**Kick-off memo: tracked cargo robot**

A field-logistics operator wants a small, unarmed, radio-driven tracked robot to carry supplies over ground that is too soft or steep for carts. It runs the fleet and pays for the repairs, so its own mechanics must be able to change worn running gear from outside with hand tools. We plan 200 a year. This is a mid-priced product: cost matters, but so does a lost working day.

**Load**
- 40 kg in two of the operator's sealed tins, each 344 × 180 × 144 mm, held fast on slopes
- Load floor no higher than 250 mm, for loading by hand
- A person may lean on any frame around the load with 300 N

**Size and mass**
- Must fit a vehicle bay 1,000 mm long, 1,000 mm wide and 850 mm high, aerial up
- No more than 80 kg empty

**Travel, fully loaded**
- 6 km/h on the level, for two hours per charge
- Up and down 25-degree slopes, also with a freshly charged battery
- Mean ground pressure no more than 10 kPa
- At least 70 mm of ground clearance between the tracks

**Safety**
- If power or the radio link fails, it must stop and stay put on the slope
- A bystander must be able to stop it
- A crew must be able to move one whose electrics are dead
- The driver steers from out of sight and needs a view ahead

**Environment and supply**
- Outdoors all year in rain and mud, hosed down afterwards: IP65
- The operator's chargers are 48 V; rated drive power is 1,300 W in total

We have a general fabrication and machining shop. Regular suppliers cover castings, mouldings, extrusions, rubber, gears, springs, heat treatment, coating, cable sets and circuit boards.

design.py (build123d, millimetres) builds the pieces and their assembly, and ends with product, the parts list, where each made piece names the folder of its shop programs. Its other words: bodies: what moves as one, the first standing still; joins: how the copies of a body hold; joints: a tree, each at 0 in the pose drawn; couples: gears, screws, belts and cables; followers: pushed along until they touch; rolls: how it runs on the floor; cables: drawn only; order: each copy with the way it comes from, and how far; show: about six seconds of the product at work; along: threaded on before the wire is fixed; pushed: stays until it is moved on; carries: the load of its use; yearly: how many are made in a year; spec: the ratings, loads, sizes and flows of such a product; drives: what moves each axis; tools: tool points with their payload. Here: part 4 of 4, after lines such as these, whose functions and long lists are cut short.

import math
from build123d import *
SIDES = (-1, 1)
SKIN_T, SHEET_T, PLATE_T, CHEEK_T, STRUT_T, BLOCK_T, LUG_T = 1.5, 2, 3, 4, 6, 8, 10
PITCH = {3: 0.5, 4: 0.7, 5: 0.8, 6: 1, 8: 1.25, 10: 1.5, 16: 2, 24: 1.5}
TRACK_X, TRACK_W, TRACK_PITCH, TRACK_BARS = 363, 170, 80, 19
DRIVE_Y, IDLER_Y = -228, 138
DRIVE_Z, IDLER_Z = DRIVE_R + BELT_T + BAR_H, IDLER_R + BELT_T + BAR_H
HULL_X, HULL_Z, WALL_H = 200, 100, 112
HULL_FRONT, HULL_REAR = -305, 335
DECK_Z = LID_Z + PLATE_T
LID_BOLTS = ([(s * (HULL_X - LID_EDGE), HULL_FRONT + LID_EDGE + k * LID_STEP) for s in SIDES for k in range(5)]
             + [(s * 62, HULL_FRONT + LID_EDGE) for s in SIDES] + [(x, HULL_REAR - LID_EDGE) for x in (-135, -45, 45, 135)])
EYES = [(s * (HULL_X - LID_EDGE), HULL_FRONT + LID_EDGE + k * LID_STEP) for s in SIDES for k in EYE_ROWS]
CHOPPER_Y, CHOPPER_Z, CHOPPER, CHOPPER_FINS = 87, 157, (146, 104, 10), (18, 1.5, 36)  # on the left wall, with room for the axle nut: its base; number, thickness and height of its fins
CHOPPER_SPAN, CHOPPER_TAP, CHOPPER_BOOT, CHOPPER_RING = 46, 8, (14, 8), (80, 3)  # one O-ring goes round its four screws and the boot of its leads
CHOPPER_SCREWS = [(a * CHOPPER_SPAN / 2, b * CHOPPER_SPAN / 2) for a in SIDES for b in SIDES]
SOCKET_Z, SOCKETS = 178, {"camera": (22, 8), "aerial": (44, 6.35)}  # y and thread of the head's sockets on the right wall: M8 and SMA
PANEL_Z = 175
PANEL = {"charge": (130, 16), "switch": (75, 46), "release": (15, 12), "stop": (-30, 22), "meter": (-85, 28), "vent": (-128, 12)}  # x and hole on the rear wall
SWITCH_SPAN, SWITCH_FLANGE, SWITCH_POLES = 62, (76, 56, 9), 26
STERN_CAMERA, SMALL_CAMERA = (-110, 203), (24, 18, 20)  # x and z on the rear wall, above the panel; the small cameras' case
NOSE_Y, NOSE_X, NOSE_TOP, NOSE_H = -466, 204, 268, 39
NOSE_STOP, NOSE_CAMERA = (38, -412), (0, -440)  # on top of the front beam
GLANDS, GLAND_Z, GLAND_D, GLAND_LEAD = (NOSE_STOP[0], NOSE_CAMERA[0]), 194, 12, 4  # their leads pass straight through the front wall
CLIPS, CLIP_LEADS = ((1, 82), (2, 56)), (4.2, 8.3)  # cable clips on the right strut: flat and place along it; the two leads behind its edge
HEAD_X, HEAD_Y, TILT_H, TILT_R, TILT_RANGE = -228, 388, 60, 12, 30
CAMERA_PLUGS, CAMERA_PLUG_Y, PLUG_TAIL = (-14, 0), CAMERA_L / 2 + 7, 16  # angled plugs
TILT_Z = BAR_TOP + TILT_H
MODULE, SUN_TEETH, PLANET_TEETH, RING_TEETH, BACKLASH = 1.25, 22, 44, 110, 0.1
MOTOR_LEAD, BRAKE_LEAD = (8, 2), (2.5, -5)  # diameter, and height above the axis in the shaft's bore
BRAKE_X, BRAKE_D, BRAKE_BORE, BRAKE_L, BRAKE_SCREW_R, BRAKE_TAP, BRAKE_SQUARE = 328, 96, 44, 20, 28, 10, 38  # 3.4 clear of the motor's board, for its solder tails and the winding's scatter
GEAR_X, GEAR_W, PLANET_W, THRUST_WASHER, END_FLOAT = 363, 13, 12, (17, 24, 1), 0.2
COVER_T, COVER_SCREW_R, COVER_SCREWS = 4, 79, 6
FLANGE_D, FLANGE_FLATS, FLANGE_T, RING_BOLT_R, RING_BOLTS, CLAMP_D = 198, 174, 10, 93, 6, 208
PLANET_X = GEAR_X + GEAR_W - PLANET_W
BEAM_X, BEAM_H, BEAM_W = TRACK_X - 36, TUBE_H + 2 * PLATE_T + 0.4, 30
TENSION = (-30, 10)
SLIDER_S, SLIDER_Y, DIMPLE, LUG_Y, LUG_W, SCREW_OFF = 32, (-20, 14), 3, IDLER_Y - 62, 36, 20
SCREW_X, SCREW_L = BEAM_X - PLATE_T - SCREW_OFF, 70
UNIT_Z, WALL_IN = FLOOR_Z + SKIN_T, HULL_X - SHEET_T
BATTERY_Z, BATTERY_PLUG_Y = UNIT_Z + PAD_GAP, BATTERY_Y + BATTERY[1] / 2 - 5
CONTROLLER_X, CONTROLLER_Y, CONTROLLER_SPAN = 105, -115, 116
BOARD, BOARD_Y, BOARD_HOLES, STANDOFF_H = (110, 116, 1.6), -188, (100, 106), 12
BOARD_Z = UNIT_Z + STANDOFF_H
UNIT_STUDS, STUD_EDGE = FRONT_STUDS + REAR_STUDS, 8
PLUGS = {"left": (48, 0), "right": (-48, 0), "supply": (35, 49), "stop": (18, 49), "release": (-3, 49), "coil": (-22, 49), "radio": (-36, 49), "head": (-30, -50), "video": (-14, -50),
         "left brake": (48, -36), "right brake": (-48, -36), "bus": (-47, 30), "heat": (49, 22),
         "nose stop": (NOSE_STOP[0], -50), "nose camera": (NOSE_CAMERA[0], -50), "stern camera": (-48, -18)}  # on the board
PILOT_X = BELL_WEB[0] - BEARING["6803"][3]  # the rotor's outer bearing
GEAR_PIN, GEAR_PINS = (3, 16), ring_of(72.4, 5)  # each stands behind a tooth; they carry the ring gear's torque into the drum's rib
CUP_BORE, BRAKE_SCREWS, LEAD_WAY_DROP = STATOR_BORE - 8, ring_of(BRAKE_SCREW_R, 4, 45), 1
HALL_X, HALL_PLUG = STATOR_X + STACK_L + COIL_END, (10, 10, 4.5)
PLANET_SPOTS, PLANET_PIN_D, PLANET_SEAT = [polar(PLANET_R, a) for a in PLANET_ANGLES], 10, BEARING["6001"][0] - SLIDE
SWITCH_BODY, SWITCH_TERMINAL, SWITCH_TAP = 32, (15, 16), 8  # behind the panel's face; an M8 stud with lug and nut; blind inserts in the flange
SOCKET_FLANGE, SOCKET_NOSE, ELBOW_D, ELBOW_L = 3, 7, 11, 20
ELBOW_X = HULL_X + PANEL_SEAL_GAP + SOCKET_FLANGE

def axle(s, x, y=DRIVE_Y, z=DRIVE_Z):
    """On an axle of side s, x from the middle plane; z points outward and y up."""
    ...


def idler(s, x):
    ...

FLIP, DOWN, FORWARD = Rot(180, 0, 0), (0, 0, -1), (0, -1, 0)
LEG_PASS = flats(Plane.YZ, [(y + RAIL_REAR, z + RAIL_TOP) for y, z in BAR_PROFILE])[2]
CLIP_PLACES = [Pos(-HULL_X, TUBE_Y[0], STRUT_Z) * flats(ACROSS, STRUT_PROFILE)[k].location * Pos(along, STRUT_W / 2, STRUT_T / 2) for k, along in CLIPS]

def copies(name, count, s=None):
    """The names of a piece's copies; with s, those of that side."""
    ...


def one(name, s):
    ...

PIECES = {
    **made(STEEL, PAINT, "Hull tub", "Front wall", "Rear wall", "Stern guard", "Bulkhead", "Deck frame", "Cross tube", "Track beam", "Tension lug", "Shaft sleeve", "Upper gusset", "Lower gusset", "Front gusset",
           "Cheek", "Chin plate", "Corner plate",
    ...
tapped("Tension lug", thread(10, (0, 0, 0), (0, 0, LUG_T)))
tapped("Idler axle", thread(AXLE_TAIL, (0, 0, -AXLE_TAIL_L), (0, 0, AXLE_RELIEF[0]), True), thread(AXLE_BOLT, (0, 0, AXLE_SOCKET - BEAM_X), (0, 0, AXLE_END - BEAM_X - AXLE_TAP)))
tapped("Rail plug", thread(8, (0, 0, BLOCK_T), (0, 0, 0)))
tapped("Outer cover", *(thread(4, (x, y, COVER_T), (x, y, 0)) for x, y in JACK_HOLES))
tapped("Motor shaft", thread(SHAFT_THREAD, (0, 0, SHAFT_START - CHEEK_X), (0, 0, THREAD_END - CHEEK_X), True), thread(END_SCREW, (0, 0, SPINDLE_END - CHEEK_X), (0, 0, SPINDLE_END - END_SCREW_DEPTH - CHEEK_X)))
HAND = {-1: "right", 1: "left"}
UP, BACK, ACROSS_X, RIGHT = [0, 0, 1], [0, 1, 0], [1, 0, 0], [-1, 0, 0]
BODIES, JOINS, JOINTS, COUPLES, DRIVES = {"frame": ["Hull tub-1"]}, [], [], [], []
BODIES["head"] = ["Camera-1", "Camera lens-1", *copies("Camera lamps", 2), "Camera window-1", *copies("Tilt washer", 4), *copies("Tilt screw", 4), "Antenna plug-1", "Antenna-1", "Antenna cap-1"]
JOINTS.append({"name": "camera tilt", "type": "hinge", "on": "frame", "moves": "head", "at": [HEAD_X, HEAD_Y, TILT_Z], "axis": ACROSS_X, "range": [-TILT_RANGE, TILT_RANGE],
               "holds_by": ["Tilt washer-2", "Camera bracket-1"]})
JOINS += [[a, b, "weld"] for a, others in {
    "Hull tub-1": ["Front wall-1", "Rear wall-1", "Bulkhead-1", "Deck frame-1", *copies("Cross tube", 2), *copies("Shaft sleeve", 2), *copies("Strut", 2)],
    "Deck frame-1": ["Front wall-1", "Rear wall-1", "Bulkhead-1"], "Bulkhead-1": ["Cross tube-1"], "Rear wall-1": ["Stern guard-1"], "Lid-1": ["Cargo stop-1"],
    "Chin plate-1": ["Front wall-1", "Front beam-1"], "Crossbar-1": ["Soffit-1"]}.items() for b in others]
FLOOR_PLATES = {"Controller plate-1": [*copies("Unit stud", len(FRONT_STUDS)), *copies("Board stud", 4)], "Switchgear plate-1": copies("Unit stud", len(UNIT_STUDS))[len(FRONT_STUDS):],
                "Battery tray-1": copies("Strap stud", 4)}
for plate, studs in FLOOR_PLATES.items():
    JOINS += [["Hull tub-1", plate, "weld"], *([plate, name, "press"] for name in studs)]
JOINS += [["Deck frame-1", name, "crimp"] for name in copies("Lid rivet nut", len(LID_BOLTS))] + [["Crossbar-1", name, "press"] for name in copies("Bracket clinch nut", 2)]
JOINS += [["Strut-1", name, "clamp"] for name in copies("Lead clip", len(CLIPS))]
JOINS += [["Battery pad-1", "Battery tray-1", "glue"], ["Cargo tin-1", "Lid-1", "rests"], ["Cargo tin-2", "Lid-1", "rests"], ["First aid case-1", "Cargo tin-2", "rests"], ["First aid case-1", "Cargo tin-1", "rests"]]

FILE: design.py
for s, hand in HAND.items():
    the, each = lambda name: one(name, s), lambda name, count: copies(name, count, s)
    fin, planets = f"{hand.capitalize()} fin-1", [f"{hand} planet {k + 1}" for k in range(3)]
    BODIES[f"{hand} wheel"] = [*map(the, ("Motor drum", "Inner cover", "Outer cover", "Shaft seal", "Main bearing outer", "Cover circlip", "Outer bearing outer", "Ring gear", "Drive ring", "Clamp ring")),
                               the("Grease shield"), the("Grease seal"),
                               *each("Gear pin", len(GEAR_PINS)), *each("Cover O-ring", 2), *each("Ring sleeve", RING_BOLTS),
                               *each("Inner cover screw", COVER_SCREWS), *each("Outer cover screw", COVER_SCREWS), *each("Ring washer", RING_BOLTS), *each("Ring screw", RING_BOLTS)]
    BODIES[f"{hand} rotor"] = [*map(the, ("Rotor bell", "Bell wear sleeve", "Rotor", "Sun gear", "Brake disc", "Rotor bearing outer", "Pilot bearing outer"))]
    BODIES[f"{hand} slider"] = [*map(the, ("Slider", "Idler axle", "Idler spacer", "Axle cap", "Axle bolt", "Axle nut")), *each("Idler bearing inner", 2), *each("Idler wear sleeve", 2)]
    BODIES[f"{hand} idler"] = [the("Idler wheel"), *each("Idler bearing outer", 2), *each("Idler seal", 2)]
    BODIES[f"{hand} tension screw"] = [the("Tension screw")]
    # The slot's ends stop the slider; its screw can be backed out further, and right out of the lug
    hinge = lambda name, moves, spot, on="frame": {"name": name, "type": "hinge", "on": on, "moves": moves, "at": list(spot.position), "axis": ACROSS_X}
    JOINTS += [hinge(f"{hand} drive", f"{hand} wheel", axle(s, TRACK_X)), hinge(f"{hand} rotor", f"{hand} rotor", axle(s, PILOT_X)),
               {"name": f"{hand} tension screw", "type": "screw", "on": "frame", "moves": f"{hand} tension screw", "at": [s * SCREW_X, LUG_Y, IDLER_Z], "axis": BACK, "pitch": PITCH[10],
                "range": [360 * mm / PITCH[10] for mm in TENSION]},
               {"name": f"{hand} tension", "type": "slide", "on": "frame", "moves": f"{hand} slider", "at": [s * BEAM_X, IDLER_Y, IDLER_Z], "axis": BACK, "range": list(TENSION),
                "holds_by": [the("Idler axle"), the("Track beam")]},
               hinge(f"{hand} idler", f"{hand} idler", idler(s, TRACK_X), f"{hand} slider")]
    for name, spot, wheel, outer, clip, pin in zip(planets, PLANET_SPOTS, *(each(n, 3) for n in ("Planet gear", "Planet bearing outer", "Planet circlip", "Planet pin"))):
        BODIES[name] = [wheel, outer, clip]
        JOINTS.append(hinge(name, name, axle(s, PLANET_X + PLANET_W / 2) * Pos(*spot)))
        COUPLES.append({"follows": name, "drive": f"{hand} drive", "ratio": RING_TEETH / PLANET_TEETH, "between": [wheel, the("Ring gear")]})
        JOINS += [[wheel, outer, "press"], [pin, the("Planet carrier"), "press"]]
    COUPLES += [{"follows": f"{hand} rotor", "drive": planets[0], "ratio": -PLANET_TEETH / SUN_TEETH, "between": [the("Sun gear"), each("Planet gear", 3)[0]]},
                {"follows": f"{hand} idler", "drive": f"{hand} drive", "between": [the("Idler wheel"), the("Drive ring")], "belt": the("Track")}]
    # 9.6 N m through 5 : 1 at 95% is 45 N m, at 129 rpm; 25 A give 72 N m; 150 rpm at no load is 7.9 km/h. A 25 degree climb with 40 kg in loose soil takes 38 N m a side.
    # That slope pulls 31.5 N m a side. Each brake holds 60 N m at the wheel (1.9 times) and slides at 47 (1.5 times); the controllers brake with up to 45.
    DRIVES.append({"joint": f"{hand} drive", "by": [the("Stator"), the("Rotor")], "rated": 45, "peak": 72, "speed": 775, "brake": True})
    JOINS += [[the(a), b, "weld"] for a, others in {
        "Track beam": [*copies("Cross tube", 2), the("Tension lug")],
        **{name: ["Hull tub-1", the("Shaft sleeve"), the("Cheek")] for name in ("Upper gusset", "Lower gusset", "Front gusset")},
        "Cheek": [the("Shaft sleeve"), "Chin plate-1", "Front beam-1", the("Corner plate")],
        "Corner plate": ["Front beam-1", "Chin plate-1"], "Rail bracket": ["Front beam-1", fin], "Rail": [*map(the, ("Front strip", "Rear strip", "Rail plug"))],
        "Outer leg plate": ["Crossbar-1", the("Rail tongue")], "Inner leg plate": ["Crossbar-1", the("Rail tongue")]}.items() for b in others] + [[fin, "Front beam-1", "weld"]]
    # The frameless motor and the grease shield are bonded with retaining compound; the motor's keyed carrier is pressed on with it.
    JOINS += [[the(a), the(b), "glue"] for a, b in (("Stator carrier", "Stator"), ("Rotor bell", "Rotor"), ("Motor drum", "Grease shield"))]
    JOINS += [[the(a), b, "press"] for a, others in {
        "Motor shaft": [*map(the, ("Stator carrier", "Planet carrier", "Shaft bung"))], "Inner cover": [the("Shaft seal"), the("Main bearing outer")], "Outer cover": [the("Outer bearing outer")],
        "Grease shield": [the("Grease seal")], "Idler axle": each("Idler wear sleeve", 2)[:1], "Axle cap": each("Idler wear sleeve", 2)[1:],
        "Rotor bell": [*map(the, ("Bell wear sleeve", "Sun gear", "Rotor bearing outer", "Pilot bearing outer"))], "Motor drum": each("Gear pin", len(GEAR_PINS)), "Ring gear": each("Gear pin", len(GEAR_PINS)),
        "Idler wheel": [*each("Idler bearing outer", 2), *each("Idler seal", 2)]}.items() for b in others]


def put(names, way=None, travel=40):
    return {"put": [names] if isinstance(names, str) else list(names), **({"from": list(way), "travel": travel} if way else {})}


def lower(names, *way):
    """Down through the open hull, then along way into place."""
    return {**put(names), "path": [list(way), [0, 0, 90]]}


def group(name, steps, way, travel):
    return [{"group": name, "steps": steps}, put("@" + name, way, travel)]


def side_welds(s):
    out, the = (s, 0, 0), lambda name: one(name, s)
    return [*group(f"{HAND[s]} track beam", [put(the("Track beam")), put(the("Tension lug"), (-s, 0, 0))], out, 40), put(the("Shaft sleeve"), out),
            put([the("Upper gusset"), the("Lower gusset"), the("Front gusset")], out, 50), put(the("Cheek"), out), put(the("Strut"), out)]


def hub_drive(s):
    out, into, hand, the, each = (s, 0, 0), (-s, 0, 0), HAND[s], lambda name: one(name, s), lambda name, count: copies(name, count, s)
    pair = lambda use, count=1, k=0: [each(f"{use} bearing {race}", count)[k] for race in ("inner", "outer")]
    planets = [step for k in range(3) for step in group(f"{hand} planet {k + 1} set", [
        put(each("Planet gear", 3)[k]), put(pair("Planet", 3, k), into, 15), put(each("Planet circlip", 3)[k], into, 10)], into, 20)]
    return group(f"{hand} hub drive", [
        put(the("Motor shaft")), put(the("Shaft O-ring"), into, 40),
        *group(f"{hand} inner cover", [put(the("Inner cover")), put(each("Cover O-ring", 2)[0], out, 15), put(the("Shaft seal"), out, 30), put(pair("Main"), out, 25), put(the("Cover circlip"), out, 10)], out, 142),
        put(the("Circlip"), out, 117), put(the("Stator key"), DOWN, 10),
        *group(f"{hand} stator set", [put(the("Stator carrier")), put(map(the, ("Stator", "Winding", "Hall board")), out, 50), put(map(the, ("Brake", "Brake disc")), out, 10),
                                      put(each("Brake screw", len(BRAKE_SCREWS)), into, 45)], out, 122),
        *group(f"{hand} rotor set", [put(the("Rotor bell")), put(the("Bell wear sleeve"), out, 12), put(the("Sun gear"), out, 12),
                                     put(pair("Pilot"), into, 22), put(pair("Rotor"), into, 12), put(the("Rotor"), into, 25)], out, 117),
        *group(f"{hand} drum", [put(the("Motor drum")), *group(f"{hand} grease shield", [put(the("Grease shield")), put(the("Grease seal"), into, 10)], out, 35),
                                put(the("Ring gear"), out, 30), put(each("Gear pin", len(GEAR_PINS)), out, 35)], out, 125), put(each("Inner cover screw", COVER_SCREWS), into, 20),
        put(the("Thrust washer"), out, 25),
        *group(f"{hand} carrier", [put(the("Planet carrier")), put(each("Planet shim", 3), into, 10), *planets, put(each("Planet pin", 3), into, 25)], out, 40),
        put(the("Spindle washer"), out, 10), put(the("Spindle screw"), out, 15),
        *group(f"{hand} outer cover", [put(the("Outer cover")), put(each("Cover O-ring", 2)[1], into, 15), put(pair("Outer"), into, 25)], out, 35), put(each("Outer cover screw", COVER_SCREWS), out, 20)], out, 100)


def running_gear(s):
    out, into, the, each = (s, 0, 0), (-s, 0, 0), lambda name: one(name, s), lambda name, count: copies(name, count, s)
    pair = lambda k: [each(f"Idler bearing {race}", 2)[k] for race in ("inner", "outer")]
    return [put(the("Torque plate"), out), put(each("Torque bolt", 2), out, 30), put(each("Torque nut", 2), into, 20), *hub_drive(s),
            lower(the("Shaft nut"), -50 * s, 0, 0),  # tightened with a box spanner, through which the leads pass
            lower(the("Shaft bung"), -30 * s, 0, 0), put(the("Slider"), into, 40),
            *group(f"{HAND[s]} idler axle", [put(the("Idler axle")), put(each("Idler wear sleeve", 2)[0], out, 50)], out, 70), lower(the("Axle nut"), -25 * s, 0, 0), put(the("Tension locknut"), into, 40),
            {"put": [the("Tension screw")], "path": [[0, -55, 0], [-40 * s, 0, 0]]},
            # The track is laid round both wheels on the bench, and the three slide on together: its lugs never pass over a rim.
            *group(f"{HAND[s]} track set", [
                put([the("Idler wheel"), the("Drive ring")]), put(pair(0), into, 25), put(the("Idler spacer"), out, 35), put(pair(1), out, 25),
                put(each("Idler seal", 2)[0], into, 10), put(each("Idler seal", 2)[1], out, 10), put(each("Ring sleeve", RING_BOLTS), out, 30), {"put": [the("Track")], "in_place": "wound"}], out, 130),
            put(the("Clamp ring"), out, 80), put(each("Ring washer", RING_BOLTS), out, 10), put(each("Ring screw", RING_BOLTS), out, 45),
            *group(f"{HAND[s]} axle cap", [put(the("Axle cap")), put(each("Idler wear sleeve", 2)[1], into, 15)], out, 15), put(the("Axle bolt"), out, 35)]


def rail_set(s):
    the = lambda name: one(name, s)
    return [*group(f"{HAND[s]} rail", [put(the("Rail")), put(the("Rail plug"), FORWARD, 15), put([the("Front strip"), the("Rear strip")], DOWN, 20)], UP, 60),
            put(the("End washer"), FORWARD, 10), put(the("End bolt"), FORWARD, 20), put(copies("Strut bolt", 2, s), (-s, 0, 0), 15)]


PANEL_PARTS = ["Charge socket-1", "Main switch-1", "Release socket-1", "Breather-1", "Stop button-1", "Meter-1"]
ORDER = [
    put("Hull tub-1"), *(step for plate, studs in FLOOR_PLATES.items() for step in group(plate[:-2].lower(), [put(plate), put(studs, DOWN, 15)], UP, 120)),
    put(copies("Cross tube", 2), ACROSS_X, 540), put("Front wall-1", FORWARD, 60), put("Rear wall-1", BACK, 60), put("Stern guard-1", BACK, 20), put("Bulkhead-1", UP, 80),
    put("Deck frame-1", UP, 20), *side_welds(-1), *side_welds(1),
    put("Chin plate-1", FORWARD, 130), put(copies("Corner plate", 2), FORWARD, 70), put("Front beam-1", UP, 60), put(copies("Rail bracket", 2), UP), put(["Right fin-1", "Left fin-1"], FORWARD, 60),
    put(copies("Lid rivet nut", len(LID_BOLTS)), UP, 25),
    {"group": "chopper", "steps": [put("Brake chopper-1"), put("Chopper O-ring-1", RIGHT, 12)]}, lower("@chopper", 12, 0, 0), lower(copies("Chopper screw", len(CHOPPER_SCREWS)), -40, 0, 0),
    *running_gear(-1), *running_gear(1), put(copies("Bulkhead grommet", 2), FORWARD, 10),
    put(["Camera seal-1", "Antenna seal-1"], RIGHT, 10), put(["Camera socket-1", "Antenna socket-1"], RIGHT, 20), lower(["Camera nut-1", "Antenna nut-1"], 50, 0, 0),
    put(["Socket seal-1", "Switch seal-1", "Release seal-1", "Breather seal-1", "Stop seal-1", "Meter seal-1"], BACK, 10),
    put(PANEL_PARTS, BACK, 55), put(["Socket nut-1", *copies("Switch screw", 2), "Release nut-1", "Breather nut-1", "Stop nut-1", "Meter nut-1"], FORWARD, 45),
    put("Camera seal-3", BACK, 10), put("Stern camera-1", BACK, 30), lower("Camera nut-3", 0, -45, 0),
    put(["Stop seal-2", "Camera seal-2"], UP, 10), put(["Stop button-2", "Nose camera-1"], UP, 55), {"put": ["Stop nut-2"], "path": [[0, 0, -45], [0, 60, 0], [0, 0, 90]]}, put("Camera nut-2", DOWN, 20),
    put(copies("Gland seal", 2), FORWARD, 10), put(copies("Gland", 2), FORWARD, 25), lower(copies("Gland nut", 2), 0, 45, 0),
    *(step for s, name in zip(SIDES, ("Video transmitter-1", "Converter-1")) for step in (
        put(copies("Side seal", 2, s), (s, 0, 0), 10), put(copies("Side screw", 2, s), (s, 0, 0), 15), lower(name, -40 * s, 0, 0), lower(copies("Side nut", 2, s), -40 * s, 0, 0))),
    put([*copies("Motor controller", 2), "Distribution block-1", "Fuse-1", "Auxiliary fuse-1", "Charge fuse-1", "Contactor-1", "Receiver-1", "Diplexer-1"], UP, 125), put(copies("Unit nut", len(UNIT_STUDS)), UP, 115),
    put(copies("Standoff", 4), UP, 10), put("Control board-1", UP, 115), put(copies("Board screw", 4), UP, 10),
    put("Battery pad-1", UP, 120), put("Battery-1", UP, 120), put(copies("Battery strap", 2), UP, 120), put(copies("Strap nut", 4), UP, 15),
    *rail_set(-1), *rail_set(1),
    *group("crossbar", [put("Crossbar-1"), put(copies("Bracket clinch nut", 2), DOWN, 10), put("Soffit-1", tuple(LEG_PASS.x_dir), 80), put(copies("Inner leg plate", 2), tuple(LEG_PASS.x_dir), 60),
                        put(copies("Rail tongue", 2), FORWARD, 50), put("Outer leg plate-1", (-1, 0, 0), 10), put("Outer leg plate-2", ACROSS_X, 10)], BACK, 85),
    put(copies("Rail washer", 4), UP, 10), put(copies("Rail bolt", 4), UP, 15), put("Leg grommet-1", tuple(-LEG_PASS.z_dir), 10),
    put("Camera bracket-1", UP, 10), put(copies("Bracket screw", 2), UP, 15), put(["Camera-1", "Camera lens-1", *copies("Camera lamps", 2), "Camera window-1"], UP, 60),
    *(put(copies(name, 2, s), (s, 0, 0), 15) for s in SIDES for name in ("Tilt washer", "Tilt screw")), put(["Antenna plug-1", "Antenna-1", "Antenna cap-1"], UP, 15),
    put(["Camera plug-1", "Coax plug-1"], RIGHT, 12), put(copies("Lead clip", len(CLIPS)), BACK, 10),
    put("Lid gasket-1", UP, 20), *group("lid", [put("Lid-1"), put("Cargo stop-1", UP, 10)], UP, 20), put([*copies("Lid bolt", len(LID_BOLTS) - len(EYES)), *copies("Lashing eye", len(EYES))], UP, 25),
    put(copies("Cargo tin", 2), UP, 200), put("First aid case-1", UP, 40)]


def lead(d, colour, *corners, to_head=None):
    """A cable along straight runs, bent at its corners to 3.5 diameters. to_head: the plug on the head, to which it rises in a free bow."""
    points = [Vector(c) for c in corners]
    ways = [(b - a).normalized() for a, b in zip(points, points[1:])]
    stops = [(points[0], ways[0])]
    for here, before, after in zip(points[1:], ways, ways[1:]):
        back = 3.5 * d * math.tan(math.radians(before.get_angle(after)) / 2)
        stops += [stop for stop in ((here - before * back, before), (here + after * back, after)) if (stop[0] - stops[-1][0]).length > 1]
    through = [["frame", [round(v, 2) for v in p], [round(v, 4) for v in way]] for p, way in [*stops, (points[-1], ways[-1])]]
    return {"d": d, "finish": f"{colour} rubber", "through": through + ([["head", list(to_head), UP]] if to_head else [])}


BLOCK_TOP, SMALL_TOP, SIDE_PLUG_X = UNIT_Z + 28, UNIT_Z + 22, WALL_IN - 22
CHOPPER_EXIT = HULL_X - CHOPPER_BOOT[1]
POLE_IN, POLE_OUT, POLE_Y = PANEL["switch"][0] + SWITCH_POLES / 2, PANEL["switch"][0] - SWITCH_POLES / 2, HULL_REAR - SWITCH_BODY - SWITCH_TERMINAL[1]


def from_plug(name, z):
    """The first two corners of a lead that rises from a plug of the control board."""
    x, y = PLUGS[name]
    return (x, BOARD_Y + y, BOARD_Z + BOARD[2]), (x, BOARD_Y + y, z)


def motor_lead(s):
    (d, high), start, rise = MOTOR_LEAD, HALL_X - HALL_PLUG[2], 30
    return lead(d, "black", (s * start, DRIVE_Y, DRIVE_Z + rise), (s * (start + high - rise), DRIVE_Y, DRIVE_Z + high), (s * 160, DRIVE_Y, DRIVE_Z + high), (s * CONTROLLER_X - 22, DRIVE_Y, 127),
                (s * CONTROLLER_X - 22, CONTROLLER_Y - 62, 127))


def brake_lead(s):
    (d, high), plug, start, rise = BRAKE_LEAD, from_plug(f"{HAND[s]} brake", 150), HALL_X - 2.5, 24
    return lead(d, "blue", (s * BRAKE_X, DRIVE_Y, DRIVE_Z + rise), (s * start, DRIVE_Y, DRIVE_Z + rise), (s * (start + high - rise), DRIVE_Y, DRIVE_Z + high), (s * 167, DRIVE_Y, DRIVE_Z + high),
                (s * 154, DRIVE_Y + 14, 150), *plug[::-1])


def head_lead(k, name, d, x):
    """From its plug on the hull's wall up the strut's rear edge, through the rail and the crossbar's leg, to the camera."""
    start = Vector(ELBOW_D / 2 - ELBOW_X - ELBOW_L, SOCKETS[name][0], SOCKET_Z + PLUG_TAIL)
    on_edge = lambda clip, along: (CLIP_PLACES[clip] * Pos(along, CLIP_LEADS[k])).position
    plug = (HEAD_X + CAMERA_PLUGS[k], HEAD_Y + CAMERA_PLUG_Y, TILT_Z - PLUG_TAIL)
    return lead(d, "black", start, start + Vector(0, 0, 12), on_edge(0, -26), on_edge(0, 15), on_edge(1, 25 - 2 * k), (x, 45 + 30 * k, 363), (x, 380, 363), (x, 419, 361), (x + 24, 431, 418), to_head=plug)


# Rails and leads
# 48 V, 50 A peak: battery > 60 A fuse > main switch > contactor > distribution block; the minus goes straight to the block. 10 mm2.
#   From the block: 30 A fuse and 4 mm2 to each controller; 20 A fuse and 1.5 mm2 to the brake chopper; 1 A fuse to the control board, which reads the bus voltage on a Micro-Fit plug that fits nowhere else.
#   Each controller (25 A) feeds its motor through the hollow shaft: three phases, three Hall sensors and the thermistor in one lead.
#   Downhill the controllers charge the battery. What a full or cold battery refuses, the chopper burns outside the hull, from 56 V: 0.15 m2 of fins and the wall shed 2.2 W/K, 220 W at 100 K.
#   Its thermistor goes to the board, which halves the speed at 110 C and parks on the brakes at 135 C, before the cut-out opens at 150 C.
#   Behind the main switch a 5 A fuse feeds the converter and the meter.
#   Charging, 5 A: socket > blocking diode and 7.5 A fuse, beside the battery > its protection board. The socket's pins are dead without a charger.
# 12 V, 7 A, from the converter > control board > two brakes (1.5 A each, through the hollow shafts), contactor (0.35 A), precharge relay (0.05 A), camera and lamps (0.35 A), two small cameras (0.2 A each), video transmitter (0.5 A).
#   A video switch on the board passes one picture to the transmitter: the stern camera's in reverse, otherwise the one that the driver picks.
#   The two stop buttons' closed contacts, in series through the board, feed the contactor's coil, its precharge relay and both brakes, each through a transistor of its own. Pressing either cuts both drives off the battery
#   and lets the springs apply the brakes; so does a flat battery, a blown supply fuse or the main switch. A 24 V suppressor lets the coils fall at once. The phases are never shorted.
#   At each start and stop reset the board closes the precharge relay alone, and the contactor 0.5 s (five time constants) later, if it reads the bus as charged.
#   On the driver's stop switch, a lost link or a second at rest, it ramps the drives down and then drops the brakes.
#   Recovery: 12 V from a vehicle's battery, on a lead with a hold-to-run button > release socket > 5 A fuse and diode on the board > both stop buttons > both brakes.
#   It needs neither battery, converter nor processor; either stop button still applies the brakes, and the socket's pins are dead without that lead.
# 5 V, 0.2 A, from the board's regulator > its processor, its tilt sensor and the receiver. Speed, direction and brake signals go from the board to each controller; speed pulses and a ready signal come back.
#   A gate frees the brakes only while both controllers are ready: a blown 30 A fuse, a trip or a pulled plug applies both. So does a track that runs faster than it is told.
#   From tilt and measured speed the board holds a descent to 0.2 m of height a second, 215 W at 109 kg: full speed to 5 degrees, 0.8 m/s at 15, 0.5 m/s at 25.
#   Nose first it goes down 15 degrees at most, and above 10 no faster than 0.58 m/s; down steeper slopes it backs, with the nose uphill.
# Transmitter and receiver share the upright antenna on the camera through the diplexer.
CABLES = [
    lead(6, "red", (100, BATTERY_PLUG_Y, 196), (100, 226, 196), (100, 226, BLOCK_TOP)),
    lead(6, "red", (100, 272, BLOCK_TOP), (100, 272, 143), (POLE_IN, POLE_Y + 8, 168)),
    lead(6, "red", (POLE_OUT, POLE_Y, 175), (POLE_OUT, 255, 175), (40, 255, 175)),
    lead(6, "red", (6, 249, 175), (6, 188, 175), (160, 188, 173), (160, -76, 173), (0, -76, 173), (0, -76, BLOCK_TOP)),
    lead(6, "black", (124, BATTERY_PLUG_Y, 196), (124, 178, 196), (167, 178, 186), (160, 120, 186), (160, -92, 186), (0, -92, 186), (0, -92, BLOCK_TOP)),
    *[lead(4.5, colour, (s * 30, y, 120), (s * 63, y, 120)) for s in SIDES for colour, y in (("red", -76), ("black", -92))],
    *[motor_lead(s) for s in SIDES], *[brake_lead(s) for s in SIDES],
    *[lead(4.5, "grey", *from_plug(HAND[s], 150), (s * 42, CONTROLLER_Y - 30, 150), (s * 63, CONTROLLER_Y - 30, 133)) for s in SIDES],
    lead(5, "black", (CHOPPER_EXIT, CHOPPER_Y, CHOPPER_Z - 2), (169, CHOPPER_Y, CHOPPER_Z - 2), (169, 20, 168), (169, -110, 168), (130, -118, 172), (24, -118, 172), (24, -96, BLOCK_TOP)),
    lead(2.5, "grey", (CHOPPER_EXIT, CHOPPER_Y, CHOPPER_Z + 4), (169, CHOPPER_Y, CHOPPER_Z + 4), (169, 20, 179), (169, -166, 179), *from_plug("heat", 179)[::-1]),
    lead(4, "red", *from_plug("release", 204), (-150, -125, 204), (-157, -60, 185), (-157, 0, 185), (-135, 60, 199), (-125, 284, 192), (-12, 284, 192), (PANEL["release"][0], 297, PANEL_Z),
         (PANEL["release"][0], 319, PANEL_Z)),
    lead(2.5, "red", *from_plug("bus", 142), (-20, -92, 146), (-20, -84, BLOCK_TOP)),
    lead(5, "black", (80, BATTERY_PLUG_Y, 196), (80, 165, 196), (53, 204, 196), (53, 204, SMALL_TOP)),
    lead(3.5, "black", (37, 213, SMALL_TOP), (37, 213, 146), (PANEL["charge"][0], 213, 146), (PANEL["charge"][0], 285, 175), (PANEL["charge"][0], 317, 175)),
    lead(2.5, "red", (POLE_OUT, POLE_Y + 8, 182.5), (POLE_OUT, POLE_Y + 8, 196), (110, 275, 196), (141, 245, 196), (141, 245, SMALL_TOP)),
    lead(2.5, "red", (157, 245, SMALL_TOP), (157, 245, 199), (157, 220, 199), (SIDE_PLUG_X, 220, 199)),
    lead(2.5, "black", (SIDE_PLUG_X, 220, 186), (150, 220, 186), (150, 205, 160), (150, 170, 160), (178, 150, 172), (178, -60, 172), (178, -102, 160), (12, -102, 160), (12, -92, 145), (12, -92, BLOCK_TOP)),
    lead(4, "grey", (SIDE_PLUG_X, 208, 192), (156, 208, 200), (160, 165, 202), (176, 140, 186), (176, -60, 186), (160, -100, 200), (150, -138, 200), *from_plug("supply", 200)[::-1]),
    lead(3, "grey", (-85, 307, 175), (-85, 280, 175), (-85, 240, 203), (120, 240, 203), (146, 226, 192), (SIDE_PLUG_X, 226, 192)),
    lead(4, "yellow", *from_plug("stop", 173), (-10, -156, 173), (-158, -156, 173), (-158, 225, 173), (-30, 225, 175), (-30, 293, 175)),
    lead(3.5, "blue", *from_plug("coil", 166), (-165, -139, 168), (-165, 190, 166), (-35, 218, 150), (-35, 304, 130), (20, 304, 130), (20, 287, 130)),
    lead(3, "grey", *from_plug("radio", 158), (-173, -139, 156), (-173, -70, 168), (-173, 190, 160), (-112, 222, 150), (-112, 250, 145), (-112, 250, UNIT_Z + 16)),
    lead(3, "grey", *from_plug("video", 193), (-165, -211, 193), (-165, 150, 193), (-155, 208, 192), (-SIDE_PLUG_X, 208, 192)),
    lead(2.5, "black", (-112, 260, UNIT_Z + 16), (-112, 260, 140), (-148, 256, 140), (-148, 256, SMALL_TOP)),
    lead(2.5, "black", (-SIDE_PLUG_X, 224, 200), (-148, 224, 200), (-148, 245, 185), (-148, 245, SMALL_TOP)),
    lead(2.5, "black", (-148, 234, SMALL_TOP), (-148, 234, 184), (-148, 195, 184), (-160, 150, 184), (-166, SOCKETS["aerial"][0], SOCKET_Z), (12 - WALL_IN, SOCKETS["aerial"][0], SOCKET_Z)),
    lead(4.5, "black", *from_plug("head", 185), (-160, -195, 183), (-166, -60, 183), (-166, SOCKETS["camera"][0], SOCKET_Z), (12 - WALL_IN, SOCKETS["camera"][0], SOCKET_Z)),
    head_lead(0, "camera", 4.5, -294), head_lead(1, "aerial", 2.5, -289),
    lead(GLAND_LEAD, "yellow", *from_plug("nose stop", GLAND_Z), (*NOSE_STOP, GLAND_Z), (*NOSE_STOP, NOSE_TOP - SHEET_T - 40)),
    lead(GLAND_LEAD, "black", *from_plug("nose camera", GLAND_Z), (NOSE_CAMERA[0], -385, GLAND_Z), (*NOSE_CAMERA, 230), (*NOSE_CAMERA, NOSE_TOP - SHEET_T - 12)),
    lead(3, "black", *from_plug("stern camera", 188.5), (-174, -170, 188.5), (-174, 0, 188.5), (-174, 60, 202), (-140, 150, 207), (STERN_CAMERA[0], 295, STERN_CAMERA[1]),
         (STERN_CAMERA[0], HULL_REAR - SHEET_T - 12, STERN_CAMERA[1])),
]

product = {
    "name": "Tracked cargo robot",
    "yearly": 200,
    "pieces": PIECES,
    "bodies": BODIES,
    "joins": JOINS,
    "joints": JOINTS,
    "couples": COUPLES,
    # The screw pushes the slider back; the track's pull brings it forward again
    "followers": [{"joint": f"{hand} tension", "between": [one("Slider", s), one("Tension screw", s)], "pushed": True} for s, hand in HAND.items()],
    "drives": DRIVES,
    # The load is strapped between the two cargo stops, with no more than half of it in the front tin's place.
    "tools": [{"on": "Lid-1", "at": [0, -100, DECK_Z], "payload_kg": 40}],
    "carries": [{"on": ["Lid-1"], "newtons": 400}],
    # It rolls on its tracks, inside which the drive rings run 25 mm above the floor, and steers by their two speeds
    "rolls": {"along": [0, -1, 0], "wheels": [[f"{hand} drive", one("Drive ring", s)] for s, hand in HAND.items()]},
    "cables": CABLES,
    "order": ORDER,
    "show": [{"move": {"roll": 900}, "seconds": 2.5}, {"move": {"camera tilt": 20}, "seconds": 1}, {"move": {"camera tilt": -15}, "seconds": 1}, {"move": {"roll": 0, "camera tilt": 0}, "seconds": 2}],
    "spec": {"grams": 60000, "size": [896, 890, 730], "volts": 48, "watts": 1300, "ip": 65},
}
